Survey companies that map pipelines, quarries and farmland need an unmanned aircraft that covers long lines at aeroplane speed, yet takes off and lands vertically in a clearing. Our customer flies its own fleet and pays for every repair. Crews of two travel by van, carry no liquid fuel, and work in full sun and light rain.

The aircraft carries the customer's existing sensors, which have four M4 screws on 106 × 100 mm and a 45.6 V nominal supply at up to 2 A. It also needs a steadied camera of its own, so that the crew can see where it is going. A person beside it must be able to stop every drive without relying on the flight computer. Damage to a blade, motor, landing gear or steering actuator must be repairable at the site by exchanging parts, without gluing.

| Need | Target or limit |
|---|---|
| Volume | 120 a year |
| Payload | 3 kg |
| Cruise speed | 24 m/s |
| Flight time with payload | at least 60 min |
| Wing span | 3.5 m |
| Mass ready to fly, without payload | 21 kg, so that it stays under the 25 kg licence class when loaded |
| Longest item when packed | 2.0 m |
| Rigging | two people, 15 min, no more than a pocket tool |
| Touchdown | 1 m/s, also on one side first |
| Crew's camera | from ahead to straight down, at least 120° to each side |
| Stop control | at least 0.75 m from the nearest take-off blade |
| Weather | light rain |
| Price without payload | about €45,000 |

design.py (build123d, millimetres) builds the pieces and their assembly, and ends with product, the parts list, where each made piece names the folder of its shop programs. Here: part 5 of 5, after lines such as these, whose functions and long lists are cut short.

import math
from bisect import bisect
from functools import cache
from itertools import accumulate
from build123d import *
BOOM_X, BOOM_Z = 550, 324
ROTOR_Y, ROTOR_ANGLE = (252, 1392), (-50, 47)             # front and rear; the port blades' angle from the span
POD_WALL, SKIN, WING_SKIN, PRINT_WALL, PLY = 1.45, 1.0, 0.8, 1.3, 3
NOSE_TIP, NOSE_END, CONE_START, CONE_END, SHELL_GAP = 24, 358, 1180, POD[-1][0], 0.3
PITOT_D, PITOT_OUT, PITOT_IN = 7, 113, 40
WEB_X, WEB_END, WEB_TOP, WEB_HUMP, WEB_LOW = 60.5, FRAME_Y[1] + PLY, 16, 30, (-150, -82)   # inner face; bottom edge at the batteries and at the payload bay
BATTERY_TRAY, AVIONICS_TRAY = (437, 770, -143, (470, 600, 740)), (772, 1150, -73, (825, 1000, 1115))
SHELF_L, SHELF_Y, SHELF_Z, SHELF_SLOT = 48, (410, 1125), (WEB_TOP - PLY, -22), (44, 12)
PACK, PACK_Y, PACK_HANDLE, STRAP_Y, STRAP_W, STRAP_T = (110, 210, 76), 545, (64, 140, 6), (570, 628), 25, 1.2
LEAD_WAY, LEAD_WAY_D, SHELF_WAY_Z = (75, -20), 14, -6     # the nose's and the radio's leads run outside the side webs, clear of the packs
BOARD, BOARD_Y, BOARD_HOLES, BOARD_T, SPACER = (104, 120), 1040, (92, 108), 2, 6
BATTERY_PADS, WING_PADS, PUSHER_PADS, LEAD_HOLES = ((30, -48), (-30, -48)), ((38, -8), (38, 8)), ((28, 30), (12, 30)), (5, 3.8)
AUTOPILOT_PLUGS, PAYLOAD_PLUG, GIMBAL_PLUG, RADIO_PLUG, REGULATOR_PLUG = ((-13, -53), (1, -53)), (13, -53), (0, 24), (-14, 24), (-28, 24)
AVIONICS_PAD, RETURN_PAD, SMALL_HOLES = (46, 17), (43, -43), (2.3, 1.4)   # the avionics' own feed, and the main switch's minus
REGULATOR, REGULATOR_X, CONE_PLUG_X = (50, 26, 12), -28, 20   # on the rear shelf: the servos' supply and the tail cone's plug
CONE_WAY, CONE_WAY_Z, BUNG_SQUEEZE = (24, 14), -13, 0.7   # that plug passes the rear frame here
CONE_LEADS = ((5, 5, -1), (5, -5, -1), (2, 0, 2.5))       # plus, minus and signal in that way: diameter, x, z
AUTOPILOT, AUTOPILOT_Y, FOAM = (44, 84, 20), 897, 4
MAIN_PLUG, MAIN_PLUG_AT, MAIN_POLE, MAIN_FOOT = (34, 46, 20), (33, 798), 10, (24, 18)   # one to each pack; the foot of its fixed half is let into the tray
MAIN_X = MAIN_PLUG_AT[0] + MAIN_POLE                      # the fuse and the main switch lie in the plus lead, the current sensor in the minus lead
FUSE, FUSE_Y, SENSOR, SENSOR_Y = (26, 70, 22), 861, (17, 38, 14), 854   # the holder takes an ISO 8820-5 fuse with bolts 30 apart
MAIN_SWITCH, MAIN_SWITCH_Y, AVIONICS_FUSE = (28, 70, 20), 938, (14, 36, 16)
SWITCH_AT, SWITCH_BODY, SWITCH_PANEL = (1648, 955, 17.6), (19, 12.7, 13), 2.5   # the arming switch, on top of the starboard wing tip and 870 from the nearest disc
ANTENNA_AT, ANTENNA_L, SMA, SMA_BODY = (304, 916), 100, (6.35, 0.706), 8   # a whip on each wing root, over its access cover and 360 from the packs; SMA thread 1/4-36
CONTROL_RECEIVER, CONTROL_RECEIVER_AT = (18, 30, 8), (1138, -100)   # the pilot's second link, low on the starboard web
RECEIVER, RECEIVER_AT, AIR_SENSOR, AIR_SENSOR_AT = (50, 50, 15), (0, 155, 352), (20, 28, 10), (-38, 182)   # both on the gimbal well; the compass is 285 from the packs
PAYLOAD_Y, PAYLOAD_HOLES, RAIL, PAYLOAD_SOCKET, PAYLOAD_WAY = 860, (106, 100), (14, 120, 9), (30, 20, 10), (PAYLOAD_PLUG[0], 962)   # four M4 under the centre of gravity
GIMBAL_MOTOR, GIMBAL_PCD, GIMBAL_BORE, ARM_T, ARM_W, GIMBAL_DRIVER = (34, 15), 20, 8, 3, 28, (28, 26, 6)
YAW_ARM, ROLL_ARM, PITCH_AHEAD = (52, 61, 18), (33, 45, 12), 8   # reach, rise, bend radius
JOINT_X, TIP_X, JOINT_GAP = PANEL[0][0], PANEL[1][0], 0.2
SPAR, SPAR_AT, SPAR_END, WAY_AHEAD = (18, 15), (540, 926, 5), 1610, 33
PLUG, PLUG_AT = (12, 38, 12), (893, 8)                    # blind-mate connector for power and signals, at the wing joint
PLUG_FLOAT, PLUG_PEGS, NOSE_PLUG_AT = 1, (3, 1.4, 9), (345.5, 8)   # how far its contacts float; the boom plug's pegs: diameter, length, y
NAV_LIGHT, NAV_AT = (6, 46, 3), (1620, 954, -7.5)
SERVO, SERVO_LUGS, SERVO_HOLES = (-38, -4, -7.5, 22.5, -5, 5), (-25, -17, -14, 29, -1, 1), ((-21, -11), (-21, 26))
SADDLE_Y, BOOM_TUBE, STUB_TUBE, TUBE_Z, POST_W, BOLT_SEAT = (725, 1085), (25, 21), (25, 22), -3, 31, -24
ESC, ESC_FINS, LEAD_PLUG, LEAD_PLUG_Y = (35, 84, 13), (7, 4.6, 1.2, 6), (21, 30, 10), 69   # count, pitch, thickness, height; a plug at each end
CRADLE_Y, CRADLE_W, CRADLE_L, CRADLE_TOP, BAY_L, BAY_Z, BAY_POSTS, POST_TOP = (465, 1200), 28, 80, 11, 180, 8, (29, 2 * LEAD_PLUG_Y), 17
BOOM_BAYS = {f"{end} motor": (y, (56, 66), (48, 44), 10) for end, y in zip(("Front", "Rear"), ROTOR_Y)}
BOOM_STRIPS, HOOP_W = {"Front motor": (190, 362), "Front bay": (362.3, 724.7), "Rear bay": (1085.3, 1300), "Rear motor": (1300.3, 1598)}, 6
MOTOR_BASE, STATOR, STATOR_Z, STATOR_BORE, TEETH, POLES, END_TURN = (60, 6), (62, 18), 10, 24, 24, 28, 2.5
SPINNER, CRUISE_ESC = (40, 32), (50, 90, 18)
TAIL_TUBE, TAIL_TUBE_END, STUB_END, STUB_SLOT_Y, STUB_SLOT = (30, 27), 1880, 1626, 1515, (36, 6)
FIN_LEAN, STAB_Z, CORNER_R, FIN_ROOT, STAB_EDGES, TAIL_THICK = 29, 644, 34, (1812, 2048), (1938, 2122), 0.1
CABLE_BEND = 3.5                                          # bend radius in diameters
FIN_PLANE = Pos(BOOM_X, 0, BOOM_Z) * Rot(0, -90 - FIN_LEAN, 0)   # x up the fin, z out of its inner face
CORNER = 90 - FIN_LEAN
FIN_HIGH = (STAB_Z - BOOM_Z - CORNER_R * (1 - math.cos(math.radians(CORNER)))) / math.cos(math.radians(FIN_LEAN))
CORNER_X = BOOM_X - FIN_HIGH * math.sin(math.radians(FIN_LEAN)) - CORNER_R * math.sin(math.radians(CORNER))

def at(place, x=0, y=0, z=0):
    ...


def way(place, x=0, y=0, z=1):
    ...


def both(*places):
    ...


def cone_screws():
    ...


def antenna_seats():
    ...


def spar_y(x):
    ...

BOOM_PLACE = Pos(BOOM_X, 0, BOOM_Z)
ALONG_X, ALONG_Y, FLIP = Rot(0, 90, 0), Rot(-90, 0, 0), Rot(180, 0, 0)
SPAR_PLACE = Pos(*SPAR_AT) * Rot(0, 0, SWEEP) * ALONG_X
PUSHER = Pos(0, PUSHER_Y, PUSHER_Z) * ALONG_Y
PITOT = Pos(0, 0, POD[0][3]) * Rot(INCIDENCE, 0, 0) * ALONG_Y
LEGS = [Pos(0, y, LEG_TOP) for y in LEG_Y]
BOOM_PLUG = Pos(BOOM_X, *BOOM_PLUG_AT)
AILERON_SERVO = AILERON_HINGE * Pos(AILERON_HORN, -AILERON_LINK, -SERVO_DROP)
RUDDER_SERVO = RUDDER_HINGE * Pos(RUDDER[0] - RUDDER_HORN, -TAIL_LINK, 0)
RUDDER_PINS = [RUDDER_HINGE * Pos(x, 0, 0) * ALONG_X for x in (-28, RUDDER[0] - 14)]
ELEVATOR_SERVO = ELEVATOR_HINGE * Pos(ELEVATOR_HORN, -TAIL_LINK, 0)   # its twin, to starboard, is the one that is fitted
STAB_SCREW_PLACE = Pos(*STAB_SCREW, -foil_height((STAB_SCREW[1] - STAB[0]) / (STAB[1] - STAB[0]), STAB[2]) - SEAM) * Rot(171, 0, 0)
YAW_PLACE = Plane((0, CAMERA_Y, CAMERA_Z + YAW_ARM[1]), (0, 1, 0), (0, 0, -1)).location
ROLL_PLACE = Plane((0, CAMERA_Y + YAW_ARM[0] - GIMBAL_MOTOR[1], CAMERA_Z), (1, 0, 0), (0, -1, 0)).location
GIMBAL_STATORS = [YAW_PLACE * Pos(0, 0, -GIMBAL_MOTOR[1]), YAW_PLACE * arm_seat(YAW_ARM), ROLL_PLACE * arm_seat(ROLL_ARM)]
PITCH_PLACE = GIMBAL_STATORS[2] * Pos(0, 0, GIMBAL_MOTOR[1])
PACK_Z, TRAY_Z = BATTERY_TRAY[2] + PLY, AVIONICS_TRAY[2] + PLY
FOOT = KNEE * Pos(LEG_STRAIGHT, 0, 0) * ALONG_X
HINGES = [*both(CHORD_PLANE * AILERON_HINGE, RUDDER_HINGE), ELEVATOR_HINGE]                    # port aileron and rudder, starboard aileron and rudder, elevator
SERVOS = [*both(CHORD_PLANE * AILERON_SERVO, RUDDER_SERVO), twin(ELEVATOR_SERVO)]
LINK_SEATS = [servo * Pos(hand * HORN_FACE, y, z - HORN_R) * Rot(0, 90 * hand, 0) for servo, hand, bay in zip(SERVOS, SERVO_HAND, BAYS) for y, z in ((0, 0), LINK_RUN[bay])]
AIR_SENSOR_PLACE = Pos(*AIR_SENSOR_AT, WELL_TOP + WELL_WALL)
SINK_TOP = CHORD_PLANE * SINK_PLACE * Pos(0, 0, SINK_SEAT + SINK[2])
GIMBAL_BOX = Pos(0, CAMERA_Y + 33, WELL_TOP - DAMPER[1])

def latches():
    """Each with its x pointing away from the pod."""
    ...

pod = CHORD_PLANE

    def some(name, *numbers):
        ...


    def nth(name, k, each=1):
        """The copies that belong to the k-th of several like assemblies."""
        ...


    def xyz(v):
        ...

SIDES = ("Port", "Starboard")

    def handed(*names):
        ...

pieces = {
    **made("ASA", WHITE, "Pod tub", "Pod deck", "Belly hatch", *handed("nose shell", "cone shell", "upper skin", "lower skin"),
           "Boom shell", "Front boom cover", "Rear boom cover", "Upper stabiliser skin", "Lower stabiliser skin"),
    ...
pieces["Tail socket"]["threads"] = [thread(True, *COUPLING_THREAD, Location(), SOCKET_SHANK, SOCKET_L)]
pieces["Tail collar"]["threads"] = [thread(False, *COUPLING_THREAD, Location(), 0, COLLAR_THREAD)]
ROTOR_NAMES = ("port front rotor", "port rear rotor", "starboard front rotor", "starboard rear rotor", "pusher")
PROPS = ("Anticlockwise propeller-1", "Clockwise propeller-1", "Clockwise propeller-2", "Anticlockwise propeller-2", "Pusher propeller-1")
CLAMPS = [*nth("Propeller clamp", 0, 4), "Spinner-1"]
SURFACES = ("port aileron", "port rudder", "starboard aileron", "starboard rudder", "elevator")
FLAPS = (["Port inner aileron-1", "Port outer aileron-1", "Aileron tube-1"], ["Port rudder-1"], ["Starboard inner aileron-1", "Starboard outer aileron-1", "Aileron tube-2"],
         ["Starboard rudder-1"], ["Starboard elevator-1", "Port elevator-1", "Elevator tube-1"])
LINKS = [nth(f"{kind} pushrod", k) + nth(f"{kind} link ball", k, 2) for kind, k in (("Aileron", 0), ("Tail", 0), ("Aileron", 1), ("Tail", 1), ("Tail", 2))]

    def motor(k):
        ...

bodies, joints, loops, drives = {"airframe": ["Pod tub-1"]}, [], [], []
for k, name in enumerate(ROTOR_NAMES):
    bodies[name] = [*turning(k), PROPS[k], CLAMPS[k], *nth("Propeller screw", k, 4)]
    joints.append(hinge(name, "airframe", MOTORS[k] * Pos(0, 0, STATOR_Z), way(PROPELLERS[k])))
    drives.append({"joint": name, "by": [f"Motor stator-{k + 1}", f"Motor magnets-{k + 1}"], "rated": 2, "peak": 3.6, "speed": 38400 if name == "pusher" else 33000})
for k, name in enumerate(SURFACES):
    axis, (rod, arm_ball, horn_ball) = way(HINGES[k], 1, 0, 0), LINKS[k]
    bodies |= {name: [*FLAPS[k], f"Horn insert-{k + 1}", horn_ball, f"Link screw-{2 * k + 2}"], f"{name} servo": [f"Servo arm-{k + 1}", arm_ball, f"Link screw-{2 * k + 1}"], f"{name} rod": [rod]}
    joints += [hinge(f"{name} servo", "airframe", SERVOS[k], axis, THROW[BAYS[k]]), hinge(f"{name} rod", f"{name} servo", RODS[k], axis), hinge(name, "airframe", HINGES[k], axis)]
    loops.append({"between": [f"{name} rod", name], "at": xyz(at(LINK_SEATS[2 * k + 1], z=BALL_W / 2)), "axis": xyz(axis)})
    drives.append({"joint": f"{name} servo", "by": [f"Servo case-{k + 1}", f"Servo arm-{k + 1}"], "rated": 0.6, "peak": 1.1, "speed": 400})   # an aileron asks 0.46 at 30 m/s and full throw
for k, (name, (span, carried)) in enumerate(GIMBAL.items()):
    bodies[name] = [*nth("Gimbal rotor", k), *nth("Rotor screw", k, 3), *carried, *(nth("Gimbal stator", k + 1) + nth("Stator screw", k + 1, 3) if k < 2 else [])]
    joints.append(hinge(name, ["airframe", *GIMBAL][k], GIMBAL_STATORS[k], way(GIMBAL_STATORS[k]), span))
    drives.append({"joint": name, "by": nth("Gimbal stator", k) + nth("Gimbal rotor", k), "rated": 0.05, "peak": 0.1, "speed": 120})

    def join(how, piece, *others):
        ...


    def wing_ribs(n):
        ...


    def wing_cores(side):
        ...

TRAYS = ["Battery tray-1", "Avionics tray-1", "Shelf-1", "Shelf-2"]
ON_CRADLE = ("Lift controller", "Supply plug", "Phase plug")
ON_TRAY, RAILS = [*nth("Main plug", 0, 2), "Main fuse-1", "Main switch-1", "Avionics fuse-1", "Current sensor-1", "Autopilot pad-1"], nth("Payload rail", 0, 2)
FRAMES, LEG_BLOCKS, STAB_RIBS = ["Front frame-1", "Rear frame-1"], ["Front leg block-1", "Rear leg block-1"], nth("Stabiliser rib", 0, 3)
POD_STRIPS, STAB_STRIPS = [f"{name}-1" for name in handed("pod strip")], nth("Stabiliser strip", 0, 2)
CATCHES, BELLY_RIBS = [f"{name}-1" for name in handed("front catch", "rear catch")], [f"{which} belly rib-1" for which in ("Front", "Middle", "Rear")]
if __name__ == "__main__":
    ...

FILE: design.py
    joins = [
        *join("glue", "Pod tub-1", "Pod deck-1", "Nose bulkhead-1", *FRAMES, *LEG_BLOCKS, *POD_STRIPS),
        *join("glue", "Pod deck-1", "Nose bulkhead-1", *FRAMES, *POD_STRIPS, "Battery coaming-1", "Avionics coaming-1", *nth("Antenna socket", 0, 2), "Data radio-1"),
        *join("glue", "Belly hatch-1", *BELLY_RIBS, *CATCHES), *join("snap", "Pod tub-1", *CATCHES),
        *join("glue", "Nose tip-1", "Pitot probe-1"), *join("glue", "Port nose shell-1", "Starboard nose shell-1"), *join("glue", "Port cone shell-1", "Starboard cone shell-1"),
        *join("glue", "Heat sink-1", "Cruise controller-1"),
        *join("glue", "Avionics tray-1", *ON_TRAY, *RAILS, "Payload socket-1"), *join("glue", "Autopilot pad-1", "Autopilot-1"),
        *join("press", RAILS[0], *some("Payload insert", 2, 4)), *join("press", RAILS[1], *some("Payload insert", 1, 3)),
        *join("glue", "Well liner-1", "Satellite receiver-1", "Airspeed sensor-1"), ["Nose bulkhead-1", "Nose socket-1", "glue"], ["Nose frame-1", "Nose plug-1", "glue"],
        *join("tie", "Long battery strap-1", "Battery tray-1", "Battery stop-1", "Battery pack-1"),
        *join("glue", "Shelf-1", "Data radio-1"), *join("glue", "Shelf-2", "Servo regulator-1", "Supply plug-5"), ["Side web-2", "Control receiver-1", "glue"],
        ["Rear frame-1", "Lead bung-1", "press"], ["Starboard winglet-1", "Arming switch-1", "snap"], ["Starboard winglet-1", "Switch boot-1", "glue"], *([f"{which} coaming-1", f"{which} gasket-1", "glue"] for which in ("Battery", "Avionics")),
        *join("press", "Battery coaming-1", *nth("Hatch insert", 0, 2)), *join("press", "Avionics coaming-1", *nth("Hatch insert", 1, 2)),
        *join("press", "Motor bulkhead-1", *nth("Firewall insert", 0, 4)), *join("press", "Well liner-1", *nth("Damper insert", 0, 4)),
        *join("press", "Gimbal plate-1", "Cable bush-1"), *join("press", "Yaw arm-1", *some("Cable bush", 2, 4)), *join("press", "Roll arm-1", *some("Cable bush", 3, 5)),
        *join("glue", "Gimbal plate-1", "Gimbal driver-1"), *join("glue", "Camera housing-1", "Camera module-1", "Camera window-1"),
        *join("glue", "Stabiliser spar-1", *STAB_RIBS), *join("glue", "Stabiliser cove spar-1", *STAB_RIBS, "Elevator hinge-1"), *join("glue", "Elevator tube-1", *FLAPS[4][:2]),
        *join("glue", "Lower stabiliser skin-1", "Upper stabiliser skin-1", "Stabiliser cove spar-1", "Elevator servo frame-1", *STAB_RIBS, *STAB_STRIPS),
        *join("glue", "Upper stabiliser skin-1", "Stabiliser cove spar-1", *STAB_RIBS, *STAB_STRIPS),
        *([flaps[0], f"Horn insert-{k + 1}", "press"] for k, flaps in enumerate(FLAPS)),
    ]
    for k, side in enumerate(SIDES):
        n = k + 1
        end_rib, root_rib, boom_rib, hinge_rib, saddle, fin_piece, tip = (f"{side} {name}-1" for name in ("stub end rib", "root rib", "boom rib", "hinge rib", "saddle", "fin", "winglet"))
        ribs, foams, cradles, doublers = wing_ribs(n), wing_cores(side), nth("Controller cradle", k, 2), nth("Boom doubler", k, 2)
        inside, mount_pin, tail_pin = [root_rib, boom_rib, hinge_rib, tip, *ribs, *foams, f"Cove spar-{n}"], nth("Mount pin", k, 3), nth("Lap pin", k, 2) + nth("Coupling pin", k, 2)
        joins += [
            *join("glue", f"Side web-{n}", *TRAYS, "Battery stop-1", *FRAMES, *LEG_BLOCKS, "Centre sleeve-1", "Rear joiner-1", RAILS[k]),
            *join("glue", LEG_BLOCKS[k], FRAMES[k], f"Nut plate-{n}"), *join("press", f"Nut plate-{n}", *nth("Leg nut", k, 4)),
            *join("glue", "Centre sleeve-1", f"Stub rib-{n}", end_rib), *join("glue", "Rear joiner-1", f"Stub rib-{n}", end_rib),
            *join("glue", "Pod tub-1", f"Stub rib-{n}", end_rib, f"{side} access frame-1"), *join("glue", "Pod deck-1", f"Stub rib-{n}", end_rib),
            *join("glue", f"{side} nose shell-1", "Nose tip-1", "Nose frame-1", "Nose strip-1", "Well liner-1"),
            *join("glue", f"{side} cone shell-1", "Cone spigot-1", "Motor bulkhead-1", "Sink frame-1", "Cone strip-1", "Air scoop-1"),
            *join("press", f"Leg bow-{n}", *nth("Foot", k, 2)), *join("tie", f"Battery strap-{n}", "Battery tray-1", *nth("Battery pack", 0, 2)),
            *join("glue", f"Wing sleeve-{n}", root_rib, boom_rib, *ribs[:2], *foams[:2]), *join("glue", f"Rear sleeve-{n}", root_rib, boom_rib, foams[0]),
            *join("glue", ribs[1], ribs[0], ribs[2]), *join("glue", f"Wing spar-{n}", boom_rib, hinge_rib, tip, *ribs, *foams[1:]),
            *join("glue", f"{side} lower skin-1", f"{side} upper skin-1", f"{side} servo frame-1", *inside), *join("glue", f"{side} upper skin-1", *inside),
            [end_rib, f"Wing socket-{n}", "glue"], [root_rib, f"Wing plug-{n}", "glue"], [boom_rib, f"Boom socket-{n}", "glue"], [saddle, f"Boom plug-{n}", "glue"], [tip, f"Position light-{n}", "glue"],
            *join("press", boom_rib, *nth("Boom insert", k, 2)), *join("glue", f"Aileron tube-{n}", *FLAPS[2 * k][:2]), *join("glue", f"Cove spar-{n}", f"Aileron hinge-{n}"),
            *join("glue", f"Boom tube-{n}", saddle, *doublers, *cradles, f"Front motor mount-{n}", f"Rear motor mount-{n}"), *join("glue", saddle, *doublers),
            *join("glue", f"Front motor mount-{n}", mount_pin[0]), *join("glue", f"Rear motor mount-{n}", *mount_pin[1:]),
            *([cradle, carried, "glue"] for name in ON_CRADLE for cradle, carried in zip(cradles, nth(name, k, 2))),
            *join("glue", f"Boom shell-{n}", saddle, *cradles, f"Front boom cover-{n}", f"Rear boom cover-{n}"),
            *([f"{name.split()[0]} boom cover-{n}", f"{name} frame-{n}", "glue"] for name in BOOM_BAYS),
            *([half, f"{name} strip-{n}", "glue"] for name in BOOM_STRIPS for half in (f"Boom shell-{n}", f"{name.split()[0]} boom cover-{n}")),
            *join("glue", f"Tail stub-{n}", f"Slot grommet-{n}", f"Rear motor mount-{n}", f"Stub sleeve-{n}", f"Tail lead socket-{n}"), [f"Stub sleeve-{n}", f"Tail socket-{n}", "glue"],
            *join("glue", f"Tail plug-{n}", f"Plug sleeve-{n}", f"Tail lead plug-{n}"), [f"Plug sleeve-{n}", f"Tail tube-{n}", "glue"],
            *join("glue", fin_piece, f"Tail tube-{n}", f"{side} tail corner-1", *nth("Rudder pin", k, 2)),
            *([holder, held, "glue"] for holder, held in zip((f"Tail socket-{n}", f"Tail plug-{n}", f"Tail plug-{n}", f"Tail tube-{n}"), tail_pin)),
            *join("glue", f"{side} tail corner-1", "Stabiliser spar-1", "Upper stabiliser skin-1", "Lower stabiliser skin-1"),
        ]

    # ---- order of assembly
    UP, AFT, PORT, PLUMB = way(pod), way(pod, 0, 1, 0), Vector(1, 0, 0), Vector(0, 0, 1)
    BACK = Vector(0, 1, 0)

    def put(names, source=None, travel=20):
        return {"put": [names] if isinstance(names, str) else list(names), **({"from": xyz(source), "travel": travel} if source else {})}

    def put_along(names, *moves):
        return {**put(names), "path": [xyz(move) for move in moves]}

    def each(names, places, travel=20):
        """One step a copy, each from above its own place."""
        return [put(name, way(place), travel) for name, place in zip(names, places)]

    def group(name, steps, source, travel):
        return [{"group": name, "steps": steps}, put("@" + name, source, travel)]

    def servo_steps(k, cover):
        """A servo on its cover into the skin, then its link."""
        up, side = way(SERVOS[k]), way(LINK_SEATS[2 * k])
        return [*group(f"{SURFACES[k]} bay", [put(cover), put(nth("Servo case", k) + nth("Servo arm", k), up, 40), put(nth("Servo screw", k, 2), up)], -up, 40),
                put(nth("Cover screw", k, 2), -up), put(LINKS[k], side), put(nth("Link screw", k, 2), side)]

    def wing_steps(k):
        n, side, out = k + 1, SIDES[k], PORT * (1 - 2 * k)
        span = way(both(pod * SPAR_PLACE)[k])
        (inner, outer, shaft), aft = FLAPS[2 * k], way(HINGES[2 * k], 0, 1, 0)
        return [put(f"{side} boom rib-1"), put(nth("Boom insert", k, 2), -PLUMB), put(f"Boom socket-{n}", -UP, 30), put(f"Wing spar-{n}", span, 40), *(put(rib, span, 900) for rib in wing_ribs(n)),
                put(f"Wing sleeve-{n}", -out, 260), put(f"Rear sleeve-{n}", -out, 40), put(f"{side} root rib-1", -out, 50), put(f"Wing plug-{n}", -out, 30),
                put(f"{side} hinge rib-1", span, 800), put(f"Cove spar-{n}", AFT, 60),
                put(f"Aileron hinge-{n}", aft), *group(f"{side} aileron", [put(inner), put(f"Horn insert-{2 * k + 1}", span)], aft, 80), put(shaft, span, 800), put(outer, span, 400),
                put(f"{side} winglet-1", span, 60), put(f"Position light-{n}", -UP), put(wing_cores(side), UP, 60),
                *group(f"{side} wing underside", [put(f"{side} lower skin-1"), put(f"{side} servo frame-1", UP, 30)], -UP, 60), put(f"{side} upper skin-1", UP, 60),
                *servo_steps(2 * k, f"{side} aileron cover-1")]

    def boom_steps(k):
        n, (front, rear) = k + 1, nth("Controller cradle", k, 2)
        front_doubler, rear_doubler = nth("Boom doubler", k, 2)
        return [put(f"Boom tube-{n}"), put(f"{SIDES[k]} saddle-1", BACK, 650), put(front_doubler, -BACK, 560), put(rear_doubler, BACK, 400), put(front, -BACK, 270), put(rear, BACK, 250),
                put(f"Front motor mount-{n}", -BACK, 40), put(f"Rear motor mount-{n}", BACK, 40), put(f"Tail stub-{n}", BACK, 40), put(nth("Mount pin", k, 3), PORT, 40),
                put(f"Slot grommet-{n}", PLUMB), put(f"Tail lead socket-{n}", BACK), put(f"Stub sleeve-{n}", BACK, 40), put(f"Tail socket-{n}", BACK, 40), put(nth("Lap pin", k, 2)[0], PLUMB),
                put([copy for name in ON_CRADLE for copy in nth(name, k, 2)], PLUMB), put(f"Boom plug-{n}", UP, 30),
                put(motor(2 * k), -PLUMB, 50), put(motor(2 * k + 1), -PLUMB, 50), put(nth("Lift motor screw", k, 8), PLUMB), put(f"Boom shell-{n}", -PLUMB, 80),
                *(step for end in ("Front", "Rear") for step in group(f"{end} boom top {n}", [put(f"{end} boom cover-{n}"), put(f"{end} motor frame-{n}", -PLUMB, 40),
                                                                                          *(put(f"{end} {which} strip-{n}", -PLUMB, 40) for which in ("motor", "bay"))], PLUMB, 50)),
                put([f"{end} {which} hatch-{n}" for end in ("Front", "Rear") for which in ("motor", "controller")], PLUMB, 30), put(nth("Boom hatch screw", k, 4) + nth("Controller hatch screw", k, 8), PLUMB)]

    def fin_steps(k):
        n, side, hinge_place = k + 1, SIDES[k], HINGES[2 * k + 1]
        down = way(both(RUDDER_PINS[0])[k])
        rudder, (key, *tube_pins) = [put(f"{side} rudder-1"), put(f"Horn insert-{2 * k + 2}", down)], nth("Coupling pin", k, 2) + nth("Lap pin", k, 2)[1:]
        keyed_plug = [put(f"Tail plug-{n}"), put(f"Tail lead plug-{n}", -BACK, 40), put(key, PLUMB), put(f"Plug sleeve-{n}", BACK, 40)]
        return [put(f"{side} fin-1"), put(f"{side} tail corner-1", -down), put(f"Tail tube-{n}", -BACK, 110), put(f"Tail collar-{n}", -BACK, 40),
                {"put": [f"Collar ring-{n}"], "in_place": "opened"}, *group(f"{side} tail plug", keyed_plug, -BACK, 70), put(tube_pins, PLUMB),
                *group(f"{side} rudder", rudder, way(hinge_place, 0, 1, 0), 80), put(f"Rudder pin-{2 * k + 1}", -down, 90), put(f"Rudder pin-{2 * k + 2}", down, 100),
                *servo_steps(2 * k + 1, f"{side} rudder cover-1")]

    def gimbal_motor(k):
        return nth("Gimbal stator", k) + nth("Gimbal rotor", k)

    yaw, roll, pitch = (way(p) for p in GIMBAL_STATORS)
    head = [put("Roll arm-1"), put("Cable bush-3", -pitch, 10), put("Cable bush-5", roll, 10), put(gimbal_motor(1), -roll), put(nth("Rotor screw", 1, 3), roll, 10), put(gimbal_motor(2), pitch), put(nth("Stator screw", 2, 3), -pitch),
            put("Camera housing-1", pitch, 60), put(nth("Rotor screw", 2, 3), pitch, 60), put("Camera module-1", pitch, 50), put("Camera window-1", -BACK), put("Camera lid-1", pitch), put(nth("Lid screw", 0, 2), pitch)]
    yoke = [put("Gimbal plate-1"), put(["Gimbal driver-1", "Cable bush-1"], PLUMB), put(gimbal_motor(0), yaw), put(nth("Stator screw", 0, 3), -yaw), put("Yaw arm-1", yaw, 30),
            put("Cable bush-2", -roll, 10), put("Cable bush-4", yaw, 10), put(nth("Rotor screw", 0, 3), yaw, 80)]
    sensors = [put("Well liner-1"), put(["Satellite receiver-1", "Airspeed sensor-1"], PLUMB)]
    nose = [put("Port nose shell-1"), put(["Nose tip-1", "Nose frame-1"], -PORT, 110), put("Nose strip-1", -PORT, 110), *group("chin", sensors, -PORT, 110), put("Starboard nose shell-1", -PORT, 110),
            put("Pitot probe-1", -BACK, 50), put("Nose plug-1", AFT),
            put(nth("Damper insert", 0, 4), yaw, 120), put(nth("Damper", 0, 4), yaw, 120), *group("gimbal yoke", yoke, yaw, 130), put(nth("Damper screw", 0, 4), yaw, 120),
            *group("camera head", head, yaw, 100), put_along(nth("Stator screw", 1, 3), -roll * 8, yaw * 70)]
    firewall = [put("Firewall-1"), put(motor(4), BACK), put(nth("Pusher screw", 0, 4), -BACK)]
    cooler = [put("Heat sink-1"), put("Cruise controller-1", way(SINK_TOP))]
    cone = [put("Port cone shell-1"), *(put(f"{name}-1", -PORT, 110) for name in ("Cone spigot", "Motor bulkhead", "Sink frame", "Cone strip", "Starboard cone shell")), put("Air scoop-1", UP),
            put(nth("Firewall insert", 0, 4), -BACK, 330), *group("pusher drive", firewall, -BACK, 400), put(nth("Firewall screw", 0, 4), -BACK, 330),
            *group("cooler", cooler, -way(SINK_TOP), 50), put(nth("Sink screw", 0, 4), -way(SINK_TOP), 40)]
    frame = [put("Side web-2"), put(TRAYS, PORT), put(["Battery stop-1", "Control receiver-1"], PORT), put("Side web-1", PORT), put(FRAMES[0], -AFT, 160), put(FRAMES[1], AFT),
             put(nth("Board spacer", 0, 4), UP, 110), put("Power board-1", UP, 110), put(nth("Board screw", 0, 4), UP, 110), put(nth("Board nut", 0, 4), -UP),
             put(ON_TRAY, UP, 110), put(["Autopilot-1", "Servo regulator-1", "Supply plug-5"], UP, 110), put([*RAILS, "Payload socket-1"], -UP, 30), put(nth("Payload insert", 0, 4), -UP),
             put(["Centre sleeve-1", "Rear joiner-1"], PORT, 650)]
    for k, side in enumerate(SIDES):
        out = PORT * (1 - 2 * k)
        frame += [put(f"Stub rib-{k + 1}", out, 380), put(f"{side} stub end rib-1", out, 240), put(f"Wing socket-{k + 1}", out)]
    deck = [put("Pod deck-1"), put(["Battery coaming-1", "Avionics coaming-1"], -UP, 70), put(nth("Hatch insert", 0, 4), UP), put(["Battery gasket-1", "Avionics gasket-1"], UP),
            *each(nth("Antenna socket", 0, 2), [pod * p * FLIP for p in antenna_seats()])]
    belly = [put("Belly hatch-1"), put(BELLY_RIBS, UP, 80), put(CATCHES[0::2], PORT), put(CATCHES[1::2], -PORT)]
    elevator = [put("Elevator tube-1"), put("Elevator hinge-1", PORT, 380), put("Port elevator-1", PORT, 380), put("Starboard elevator-1", -PORT, 380), put("Horn insert-5", -PORT)]
    stabiliser = [put("Lower stabiliser skin-1"), put("Elevator servo frame-1", PLUMB), *(put(strip, PLUMB) for strip in STAB_STRIPS),
                  *group("stabiliser frame", [put("Stabiliser spar-1"), put(STAB_RIBS, PORT, 560), put("Stabiliser cove spar-1", BACK)], PLUMB, 30), put("Upper stabiliser skin-1", PLUMB, 30)]
    tail = [*stabiliser, *group("elevator halves", elevator, BACK, 60), *group("port fin", fin_steps(0), PORT, 60), *group("starboard fin", fin_steps(1), -PORT, 60),
            *each(nth("Stabiliser screw", 0, 2), both(STAB_SCREW_PLACE)), *servo_steps(4, "Elevator cover-1")]
    order = [
        put("Pod tub-1"), put(LEG_BLOCKS, PLUMB, 220),
        *(step for k in (0, 1) for step in group(f"leg nuts {k + 1}", [put(f"Nut plate-{k + 1}"), put(nth("Leg nut", k, 4), PLUMB)], UP, 220)), put([f"{name}-1" for name in handed("access frame")], UP, 40),
        put("Nose bulkhead-1", UP, 220), put("Nose socket-1", -AFT), *group("pod frame", frame, UP, 220), put(POD_STRIPS, UP, 60), *group("deck", deck, UP, 80), put("Data radio-1", UP, 40),
        put([f"{name}-1" for name in handed("access cover")], -UP), put(nth("Access screw", 0, 4), -UP), put("Lead bung-1", AFT), *group("tail cone", cone, AFT, 40), *each(nth("Cone screw", 0, 4), [pod * p for p in cone_screws()]),
        put(nth("Leg bow", 0, 2), -PLUMB), put(nth("Leg screw", 0, 8), -PLUMB, 30), *each(nth("Foot", 0, 4), [leg * Rot(0, 0, turn) * FOOT for leg in LEGS for turn in (0, 180)]),
        *group("nose", nose, -AFT, 40), put("Wing joiner-1", PORT, 1200), *group("port wing", wing_steps(0), PORT, 440), *group("starboard wing", wing_steps(1), -PORT, 440),
        *(step for k, p in enumerate(latches()) for step in (put(nth("Draw latch", k) + nth("Latch keeper", k), way(p)), put(nth("Latch screw", k, 2), way(p)))),
        *group("port boom", boom_steps(0), -UP, 60), *group("starboard boom", boom_steps(1), -UP, 60), put(nth("Thumb screw", 0, 4), -PLUMB, 60), *group("tail", tail, BACK, 60),
        put_along("Battery pack-1", AFT * 120, UP * 220), put_along("Battery pack-2", AFT * 120, UP * 140),
        *({"put": straps, "in_place": "wound"} for straps in (nth("Battery strap", 0, 2), ["Long battery strap-1"])),
        put(["Battery hatch-1", "Avionics hatch-1"], UP, 40), put("Arming switch-1", UP, 30), put("Switch boot-1", UP), put(nth("Hatch screw", 0, 4), UP), *group("belly", belly, -UP, 60),
        *each(nth("Antenna", 0, 2), [pod * p for p in antenna_seats()]),
        put(PROPS[:4], -PLUMB), put(CLAMPS[:4], -PLUMB), put(nth("Propeller screw", 0, 16), -PLUMB, 30), put(PROPS[4], BACK), put(CLAMPS[4], BACK), put(nth("Propeller screw", 4, 4), BACK, 50),
    ]

    # ---- cables
    # Rails. 45.6 V: two 22.8 V 32 Ah packs, each on a plug of its own and joined in series behind the plugs; 90 A in hover and 210 A for seconds.
    # The drives' rail reaches the power board (8 AWG) through a 150 A fuse and the main switch in the plus lead; the current sensor lies in the minus lead.
    # The stop button is the arming switch on the starboard wing tip, outside the discs. Six cores join it to the main switch: a loop for each pole, and its lamp, which is lit while the drives' rail is live.
    # The main switch is off unless a loop is closed, so a pulled plug, a cut lead or a missing wing cuts all five drives, without the autopilot; one bad contact in flight does not.
    # The avionics' rail, 45.6 V 6 A, is tapped ahead of that fuse and switch through a 15 A fuse (16 AWG): it is live on the ground with the drives dead, and after a stop or a short in a drive.
    # Should its own feed open, diodes on the board feed it from the drives' rail. The packs' plugs isolate both rails.
    # From it, each behind a fuse of its own: two 5 V 2.4 A feeds, either of which runs autopilot, sensors and control receiver; 12 V 1 A for the radio; 12 V 1.6 A for gimbal and camera;
    # 45.6 V 2.2 A for the servo regulator; 45.6 V 2 A for the payload's socket, which also has a trigger lead from the autopilot.
    # The regulator gives 7.4 V 10 A for servos (9 A with all five stalled) and lights, by way of the autopilot's servo rail.
    # Lift motors: an 80 A controller each, in the boom; a 10 AWG pair to each boom's socket, a 12 AWG pair and a signal lead to each controller, three phase leads and an index lead to each motor.
    # Pusher: a 100 A controller on the heat sink; a 10 AWG pair from the board and a signal lead, by way of the tail cone's plug; three phase leads, and the index lead by which it parks the blades level.
    # Servos and lights: the autopilot's bundle to each wing socket, then three cores along the spar to each aileron and through the port boom to its rudder.
    # The starboard boom has four cores: plus, minus, and a signal each for its rudder and the elevator.
    # Gimbal: the driver has a lead of its own to each motor (phases and encoder) and to the camera (supply, control and inertial sensor); a coaxial lead takes the video to the radio.
    # Satellite receiver, airspeed sensor, current sensor, control receiver and radio: a lead each to the autopilot; RG316 from the radio to each antenna.
    # All that leaves the nose passes its connector; the pitot's hoses stay inside it.
    # Grey leads and the gimbal's have several cores in one sheath. The small keyed plugs at the units are left out
    def lead(d, finish, *corners):
        """A cable along a polyline with rounded corners. A body's name among the corners holds for those after it."""
        body, points = "airframe", []
        for corner in corners:
            if isinstance(corner, str):
                body = corner
            else:
                points.append((body, corner))
        legs = [(q - p).normalized() for (_, p), (_, q) in zip(points, points[1:])]
        through = [(*points[0], legs[0])]
        for (body, p), a, b in zip(points[1:], legs, legs[1:]):
            half = math.radians(a.get_angle(b)) / 2
            reach, radius = CABLE_BEND * d * math.tan(half), CABLE_BEND * d
            crown = p + (b - a).normalized() * radius * (1 / math.cos(half) - 1)
            arc = [(body, p - a * reach, a), (body, crown, (a + b).normalized()), (body, p + b * reach, b)]
            through += arc if half > 0.5 else arc[::2] if reach > 0.3 else arc[1:2]
        through.append((*points[-1], legs[-1]))
        return {"d": d, "finish": finish, "through": [[body, xyz(p), xyz(heading)] for body, p, heading in through]}

    def cores(d, finishes, *corners):
        """A lead of loose cores, which lie side by side within the diameter d."""
        share, across, strands = math.sin(math.pi / len(finishes)), Vector(1, 2, 3), [[] for _ in finishes]
        core = round(d * share / (1 + share), 2)
        for body, p, heading in lead(d, None, *corners)["through"]:
            along = Vector(heading).normalized()
            across = (across - along * across.dot(along)).normalized()
            for k, strand in enumerate(strands):
                strand.append([body, xyz(Vector(p) + across.rotate(Axis((0, 0, 0), along), 360 * k / len(strands)) * (d - core) / 2), heading])
        return [{"d": core, "finish": finish, "through": strand} for finish, strand in zip(finishes, strands)]

    def via(place, *points, side=1):
        """Points of a place, or their mirror images to starboard."""
        return [Vector(side * p.X, p.Y, p.Z) for p in (at(place, *point) for point in points)]

    def pad(xy):
        return xy[0], BOARD_Y + xy[1], TRAY_Z + SPACER + BOARD_T

    def raised(point, z):
        return *point[:2], z

    RED, DARK, SIGNAL, SECOND_SIGNAL, VIDEO, HOSE = "red rubber", "black rubber", "grey rubber", "white rubber", "#2f4f7f rubber", "#e8e4d0 rubber"
    PAIR, SERVO_LEAD = (RED, DARK), (RED, DARK, SIGNAL)

    def ends(middle, length):
        return middle - length / 2, middle + length / 2

    pack_end, plug_ends, pilot_ends, pilot_top = PACK_Y + PACK[1] / 2, ends(MAIN_PLUG_AT[1], MAIN_PLUG[1]), ends(AUTOPILOT_Y, AUTOPILOT[1]), TRAY_Z + FOAM + AUTOPILOT[2]
    fuse_ends, sensor_ends, cone_plug_ends, regulator_end = ends(FUSE_Y, FUSE[1]), ends(SENSOR_Y, SENSOR[1]), ends(SHELF_Y[1], LEAD_PLUG[1]), SHELF_Y[1] - REGULATOR[1] / 2
    main_z, link_x, switch_top, switch_ends = TRAY_Z + MAIN_PLUG[2] / 2, MAIN_PLUG_AT[0] - MAIN_POLE, TRAY_Z + MAIN_SWITCH[2], ends(MAIN_SWITCH_Y, MAIN_SWITCH[1])
    tap, small_fuse_top, radio_foot = (MAIN_X, fuse_ends[0] + 12, TRAY_Z + FUSE[2]), TRAY_Z + AVIONICS_FUSE[2], SHELF_Z[0] + PLY
    nose_front, nose_back, nose_z = *ends(NOSE_PLUG_AT[0], 2 * PLUG[2]), NOSE_PLUG_AT[1]
    # The packs, their series link, and the way to the board
    cables = [lead(6.5, finish, *via(pod, (x, pack_end, z), (x, pack_end + 25, z), (x, plug_ends[0] - 25, main_z), (x, plug_ends[0], main_z)))
              for finish, x, z in ((RED, MAIN_X, -30), (DARK, link_x, -30), (RED, -link_x, -100), (DARK, -MAIN_X, -100))]
    cables += [lead(6.5, DARK, *via(pod, (link_x, plug_ends[1], main_z), (link_x, plug_ends[1] + 24, main_z), (-link_x, plug_ends[1] + 24, main_z), (-link_x, plug_ends[1], main_z))),
               *(lead(6.5, finish, *via(pod, (x, y0, main_z - 2), (x, y1, main_z - 2)))
                 for finish, x, y0, y1 in ((RED, MAIN_X, plug_ends[1], fuse_ends[0]), (RED, MAIN_X, fuse_ends[1], switch_ends[0]), (DARK, -MAIN_X, plug_ends[1], sensor_ends[0])))]

    starts = ([(MAIN_X, switch_ends[1] - 27, z) for z in (switch_top, -22)], [(-MAIN_X, y, z) for y, z in ((sensor_ends[1], main_z - 2), (895, main_z - 2), (955, -22))])
    cables += [lead(6.5, finish, *via(pod, *start, raised(battery, -22), battery)) for finish, start, battery in zip(PAIR, starts, map(pad, BATTERY_PADS))]
    # The avionics' feed, the main switch's minus, and its lead to the starboard wing
    fuse_in, fuse_out = ((0, y, small_fuse_top) for y in ends(MAIN_PLUG_AT[1], 20))
    cables += [lead(2.6, RED, *via(pod, tap, raised(tap, -32), raised(fuse_in, -32), fuse_in)),
               lead(2.6, RED, *via(pod, fuse_out, raised(fuse_out, -38), (0, 975, -38), raised(pad(AVIONICS_PAD), -38), pad(AVIONICS_PAD))),
               lead(1.5, DARK, *via(pod, *((MAIN_X + 8, switch_ends[1] - 6, z) for z in (switch_top, -42)), raised(pad(RETURN_PAD), -42), pad(RETURN_PAD))),
               lead(3.3, SIGNAL, *via(pod, (MAIN_X, 908, switch_top), (MAIN_X, 908, 11.5), (PLUG[2] - JOINT_X - JOINT_GAP, 908, 11.5)))]
    # The pusher, by way of the tail cone's plug
    for (d, across, above), finish, terminal in zip(CONE_LEADS, SERVO_LEAD, (*map(pad, PUSHER_PADS), None)):
        x, z = CONE_PLUG_X + across, CONE_WAY_Z + above
        start = [terminal, raised(terminal, z)] if terminal else [(8, 930, pilot_top), (8, 930, -30), (x, 1040, -30), (x, 1085, z)]
        cables += [lead(d, finish, *via(pod, *start, (x, cone_plug_ends[0], z))),
                   lead(d, finish, *via(pod, (x, cone_plug_ends[1], z), (x, CONE_START, z)), *via(SINK_TOP, (x - 8, -85, z + 23), (x - 8, -CRUISE_ESC[1] / 2, z + 23)))]
    cables += [lead(3.5, DARK, *via(SINK_TOP, (x, CRUISE_ESC[1] / 2, 9), (x, 75, 9)), *via(PUSHER, (x, 26, -40), (x, 26, 0))) for x in (-4, 0, 4)]
    payload_z, payload_end = AVIONICS_TRAY[2] - PAYLOAD_SOCKET[2] / 2, PAYLOAD_WAY[1] - PAYLOAD_SOCKET[0] + PAYLOAD_SOCKET[1] / 2
    cables += [
        lead(1.5, SIGNAL, *via(SINK_TOP, (-7.5, CRUISE_ESC[1] / 2, 9), (-7.5, 75, 9)), *via(PUSHER, (-7.5, 28, -40), (-7.5, 28, 0))),
        *(lead(3, SIGNAL, *via(pod, pad(xy), raised(pad(xy), -50), (xy[0], pilot_ends[1], -50))) for xy in AUTOPILOT_PLUGS),
        lead(2, SIGNAL, *via(pod, (SENSOR[0] / 2 - MAIN_X, 862, -61), (-AUTOPILOT[0] / 2, 862, -61))),
        *cores(2.5, PAIR, *via(pod, pad(PAYLOAD_PLUG), raised(pad(PAYLOAD_PLUG), -46), (*PAYLOAD_WAY, -46), (*PAYLOAD_WAY, payload_z), (PAYLOAD_WAY[0], payload_end, payload_z))),
        lead(1.5, SIGNAL, *via(pod, *((PAYLOAD_WAY[0] + 3.5, y, z) for y, z in ((pilot_ends[1], -56), (PAYLOAD_WAY[1], -56), (PAYLOAD_WAY[1], payload_z), (payload_end, payload_z))))),
        *cores(3, PAIR, *via(pod, pad(REGULATOR_PLUG), raised(pad(REGULATOR_PLUG), -13), (REGULATOR_X, regulator_end, -13))),
        *cores(4, PAIR, *via(pod, (-44, regulator_end, -13), (-44, 1040, -13), (-8, 990, -22), (-8, 925, -22), (-8, 925, pilot_top))),
        *cores(2.5, SERVO_LEAD, *via(pod, *((CONTROL_RECEIVER[2] / 2 - WEB_X, y, CONTROL_RECEIVER_AT[1]) for y in (CONTROL_RECEIVER_AT[0] - CONTROL_RECEIVER[1] / 2, 1100)),
                                     *((PAYLOAD_WAY[0] - 4, y, z) for y, z in ((985, payload_z), (PAYLOAD_WAY[1], payload_z), (PAYLOAD_WAY[1], -56), (pilot_ends[1], -56))))),
    ]
    # Forward outside the side webs: to port for the nose, to starboard for the radio, and on both sides from the antennas
    for side, plug_at, bundle in ((1, GIMBAL_PLUG, 4), (-1, RADIO_PLUG, 2.5)):
        (x, z), level = LEAD_WAY, SHELF_WAY_Z + (2 if side > 0 else -3)
        last = [[(52, y, level), (across_x, y - 12, 4.5), (across_x, nose_back, 4.5)] if side > 0 else [(8, y, level), (8, y, radio_foot)] for y, across_x in ((414, 4), (406, 12))]
        cables += [*cores(2.5, PAIR, *via(pod, pad(plug_at), raised(pad(plug_at), -9)),
                          *via(pod, (20, 918, -9), (68, 918, -9), (68, 820, -9), (x - 2, 560, z + 2), (x - 2, 480, z + 2), (x - 2, 414, level), *last[0], side=side)),
                   lead(bundle, SIGNAL, *via(pod, (8, 872, pilot_top), (8, 872, -30), (72, 872, -30), (x + 2, 560, z - 1.5), (x + 2, 480, z - 1.5), (x + 2, 406, level), *last[1], side=side)),
                   lead(2.5, VIDEO, *via(pod * antenna_seats()[0], *((0, y, -POD_WALL - SMA_BODY / 2) for y in (SMA_BODY / 2, 30)), side=side),
                        *via(pod, (215, ANTENNA_AT[1], 7), (90, ANTENNA_AT[1], -10), (x + 3.5, 560, z + 3.5), (x + 3.5, 490, z + 3.5), (x + 8, 398, SHELF_WAY_Z), (57, 398, SHELF_WAY_Z), (42, 398, 6.5),
                             (17, SHELF_Y[0], 6.5), (17, SHELF_Y[0], radio_foot), side=side))]

    def from_nose_plug(x):
        return via(pod, (x, nose_front, nose_z), (x, nose_front - 18, nose_z))

    receiver = Pos(*RECEIVER_AT)
    cables += [
        lead(1.5, VIDEO, *via(pod, (-2, nose_back, nose_z), (-2, 368, nose_z), (-2, 376, -2), (-2, SHELF_Y[0], -2), (-2, SHELF_Y[0], radio_foot))),
        lead(2.5, SIGNAL, *from_nose_plug(8), *via(receiver, (8, 70, 6), (8, RECEIVER[1] / 2, 6))),
        lead(2.5, SIGNAL, *from_nose_plug(-12), *via(AIR_SENSOR_PLACE, (0, 28, 5), (0, AIR_SENSOR[1] / 2, 5))),
        *(lead(3, HOSE, *via(pod * PITOT, (x, 0, PITOT_IN), (x, 0, 75)), *via(AIR_SENSOR_PLACE, (2.5 * x, -36, 5), (2.5 * x, -AIR_SENSOR[1] / 2, 5))) for x in (-1.6, 1.6)),
        *(lead(2.5, SIGNAL, *from_nose_plug(x), *via(GIMBAL_BOX, (x, 30, 40), (x, -31.5, 35), (x, -31.5, 3), (x, -GIMBAL_DRIVER[1] / 2, 3))) for x in (2, -2)),
    ]
    # The gimbal: four leads run side by side through the yaw shaft, three through the roll shaft and two through the pitch shaft
    back, loop, rim, apart, behind, tucked = -GIMBAL_MOTOR[1], -GIMBAL_MOTOR[1] - 6.5, ARM_W / 2 + 1, 1.3, ROLL_ARM[0] + 6.5, ARM_T + 2.6
    cables.append(lead(1.2, DARK, *via(YAW_PLACE, (20, 10, loop + 1), (0, 10, loop + 1), (0, 37, loop + 1), (0, 37, back + 3.5), (0, GIMBAL_MOTOR[0] / 2, back + 3))))
    for k, goal in enumerate(("roll motor", "pitch motor", "camera", "video")):
        yaw_y, roll_y, pitch_x, out = (1.5 - k) * apart, (2 - k) * apart, (k - 2.5) * apart, 17 + k * apart
        if goal == "video":
            way_in = [*from_nose_plug(-6), *via(YAW_PLACE, (64, -6, -63), (-2.5, yaw_y, -58), (-2.5, yaw_y, -28), (0, yaw_y, loop + 1))]
        else:
            way_in = via(YAW_PLACE, (20, -6 - k * apart, loop + 1), (9, -6 - k * apart, loop + 1), (0, yaw_y, loop + 1))
        route = [*way_in, "gimbal yaw", *via(YAW_PLACE, (0, yaw_y, tucked), (22, -out, tucked), (42, -out, 9), (58.5, -out, 35))]
        if goal == "roll motor":
            route += via(YAW_PLACE, (58.5, -rim, YAW_ARM[1] - 6), (YAW_ARM[0], -rim, YAW_ARM[1] - 6))
        else:
            under = apart - out
            route += [*via(ROLL_PLACE, (-out, roll_y, loop), (0, roll_y, loop)), "gimbal roll", *via(ROLL_PLACE, (0, roll_y, tucked), (11 - 0.75 * k, roll_y, tucked), (21 - 0.75 * k, under, 7), (behind, under, 16))]
            if goal == "pitch motor":
                route += via(ROLL_PLACE, (behind, -rim, ROLL_ARM[1] - 6), (ROLL_ARM[0], -rim, ROLL_ARM[1] - 6))
            else:
                route += [*via(PITCH_PLACE, (pitch_x, under, loop), (pitch_x, 0, loop)), "gimbal pitch", *via(PITCH_PLACE, (pitch_x, 0, ARM_T + 9))]
        cables.append(lead(1.2, VIDEO if goal == "video" else DARK, *route))
    for side in (1, -1):
        def wing(*points):
            return via(pod, *points, side=side)

        def boom(*points):
            return via(BOOM_PLACE, *points, side=side)

        socket_x, plug_x, boom_x = JOINT_X + JOINT_GAP - PLUG[2], JOINT_X + JOINT_GAP + PLUG[2], BOOM_X - PLUG[0] / 2
        plug_y = [at(pod * BOOM_PLUG, 0, end * PLUG[1] / 2, -PLUG[2]).Y for end in (-1, 1)]
        for finish, terminal, x, y in zip(PAIR, map(pad, WING_PADS), (74, 82), (889, 897)):
            cables += [lead(5, finish, *wing(terminal, raised(terminal, -44), (x, terminal[1], -44), (x, y, 8), (socket_x, y, 8))),
                       lead(5, finish, *wing((plug_x, y, 8), (480, y, 8), (510, y, 4.5), (boom_x, y, 4.5)))]
        for end, y0, y1, rotor_y in zip((-1, 1), plug_y, CRADLE_Y, ROTOR_Y):
            def short(d, finish, x, toward):
                """From a controller to the plug at one of its ends."""
                return lead(d, finish, *boom((x, y1 + toward * ESC[1] / 2, 16), (x, y1 + toward * (LEAD_PLUG_Y - LEAD_PLUG[1] / 2), 16)))

            near, far = (y1 + toward * (LEAD_PLUG_Y + LEAD_PLUG[1] / 2) for toward in (-end, end))
            for finish, x in zip(PAIR, (1, -1)):
                cables += [lead(4.5, finish, *boom((4.4 * x, y0, 11.8 - 0.4 * end), (4.4 * x, y0 + end * 6, 11.8 - 0.4 * end), (15 * x, y0 + end * 24, 9.5), (17.75 * x, y0 + end * 46, TUBE_Z), (17.75 * x, near - end * 80, TUBE_Z),
                                                   (11.3 * x, near - end * 56, 10.5), (5 * x, near - end * 22, 16), (5 * x, near, 16))), short(4.5, finish, 5 * x, -end)]
            cables += [lead(1.5, SIGNAL, *boom((1.3, y0, 12.3), (1.3, y0 + end * 30, 12.3), (15, y0 + end * 48, 10.5), (17.3, y0 + end * 56, 5.5), (17.3, near - end * 80, 5.5),
                                               (9, near - end * 62, 14), (0, near - end * 35, 16), (0, near, 16))), short(1.5, SIGNAL, 0, -end)]
            for d, finish, x0, x, z in ((3, DARK, -3.5, 19.3, 10.7), (3, DARK, 2, 19.3, 7.5), (3, DARK, 7, 22.4, 9), (1.5, SIGNAL, -7.5, -19.3, 9)):
                base = rotor_y - end * math.sqrt((MOTOR_BASE[0] / 2) ** 2 - x ** 2)
                cables += [lead(d, finish, *boom((x0, far, 16), (x0, far + end * 6, 16), (x, rotor_y - end * 74, z), (x, base, z))), short(d, finish, x0, end)]
        servo, rudder = pod * AILERON_SERVO, RUDDER_SERVO
        cables += [
            lead(4, SIGNAL, *wing((16, 881, pilot_top), (16, 881, 8), (socket_x, 881, 8))),
            lead(4, SIGNAL, *wing((plug_x, 881, 8), (480, 881, 8), (510, 881, 4.5), (boom_x, 881, 4.5))),
            *cores(2.5, SERVO_LEAD, *wing((plug_x, 904, 8), (470, 904, 10), (505, 899, 17), (580, 899, 17), (640, 897, 8), (870, 902, 6), (916, 904, 3)), *via(servo, (-50, 7.5, 0), (SERVO[0], 7.5, 0), side=side)),
            *cores(1.5, PAIR, *wing((plug_x, 908, 8), (470, 908, 10), (505, 902.5, 17), (580, 902.5, 17), (640, 901, 8), (870, 907, 8), (1060, spar_y(1060) - WAY_AHEAD, 8),
                                    (NAV_AT[0], NAV_AT[1] - 17, 5), (NAV_AT[0], NAV_AT[1] - 17, NAV_AT[2] + NAV_LIGHT[2] - 0.5))),
            *cores(*((2.5, SERVO_LEAD) if side > 0 else (3.2, (*SERVO_LEAD, SECOND_SIGNAL))),
                   *boom((-0.9, plug_y[1], 12.5), (-0.9, 945, 12.5), (-15, 965, 10.5), (-18.3, 980, 4.5), (-18.3, 1285, 4.5), (-19.5, 1316, 15), (-19.5, 1466, 15), (0, 1490, 17),
                         (0, STUB_SLOT_Y - 12, 16), (0, STUB_SLOT_Y + 14, 0), (0, STUB_END - 16, 0))),
            *cores(2.5, SERVO_LEAD, *boom((0, STUB_END + 16, -2), (0, 1905, -2)), *via(FIN_PLANE, (40, 1912, 0), side=side), *via(rudder, (-32, -22, 0), (-32, SERVO[2], 0), side=side)),
        ]
    switch_z = SWITCH_AT[2] - SWITCH_BODY[2] + 4
    cables.append(lead(3.3, SIGNAL, *via(pod, (plug_x, 893, 12.3), (470, 893, 13), (505, 894, 17), (580, 894, 17), (640, 893, 8), (690, 894, 3), (750, 902, 4.2), (800, 903, 4.5), (830, 909, 4.4), (880, 911.5, 7.8),
                                         (1060, spar_y(1060) - WAY_AHEAD + 4, 7.8), (TIP_X, spar_y(TIP_X) - WAY_AHEAD + 8, 6), (SWITCH_AT[0] - 24, SWITCH_AT[1], switch_z),
                                         (SWITCH_AT[0] - SWITCH_BODY[0] / 2, SWITCH_AT[1], switch_z), side=-1)))
    bend = Pos(CORNER_X, 0, STAB_Z - CORNER_R)
    cables += cores(2.5, SERVO_LEAD, *via(BOOM_PLACE, (0, STUB_END + 16, 2), (0, 1896, 2), side=-1), *via(FIN_PLANE, (40, 1903, 0), (150, 1924, 0), (FIN_HIGH - 20, 1981, 0), side=-1),
                       *(p for turn in (0.75, 0.25) for p in via(bend * Rot(0, CORNER * turn, 0), (0, 1981, CORNER_R + 1), side=-1)),
                       *via(ELEVATOR_SERVO, (-32, -21, 0), (-32, SERVO[2], 0), side=-1))

    def surfaces(aileron, rudder, elevator):
        return {f"{name} servo": angle for name, angle in zip(SURFACES, (aileron, rudder, -aileron, -rudder, elevator))}

    def lift(turns):
        return {name: 360 * turns * hand for name, hand in zip(ROTOR_NAMES, (1, -1, -1, 1))}

    product = {
        "name": "Twin-boom VTOL survey aircraft", "yearly": 120, "balances": True,
        "pieces": pieces, "bodies": bodies, "joins": joins, "joints": joints, "loops": loops, "drives": drives, "cables": cables, "order": order,
        "tools": [{"on": RAILS[0], "at": xyz(at(pod, 0, PAYLOAD_Y, -120)), "payload_kg": 3}],
        "carries": [{"on": RAILS, "newtons": 30}],
        "show": [{"move": {**lift(4), "gimbal pitch": -60}, "seconds": 1.5, "steady": True},
                 {"move": {**lift(8), "pusher": 1440, **surfaces(0, 0, 20), "gimbal yaw": 80}, "seconds": 1.5, "steady": True},
                 {"move": {"pusher": 2880, **surfaces(20, 25, -25), "gimbal yaw": -80, "gimbal roll": 25}, "seconds": 1.5, "steady": True},
                 {"move": {"pusher": 4320, **surfaces(-20, -25, 0), "gimbal yaw": 0, "gimbal roll": 0, "gimbal pitch": 0}, "seconds": 1.5, "steady": True}],
        # Loads: air on a fin at 30 m/s and full rudder; a finger on a cover's frame; a pull on each catch of the belly hatch
        "spec": {"grams": 21000, "size": [3500, None, None], "volts": 45.6,
                 "loads": [{"on": f"{name}-1", "newtons": newtons, "way": way} for names, newtons, way in (
                     (handed("fin"), 70, [1, 0, 0]), (handed("access frame"), 10, [1, 0, 0]), (handed("front catch", "rear catch"), 25, [0, 0, -1])) for name in names]},
    }
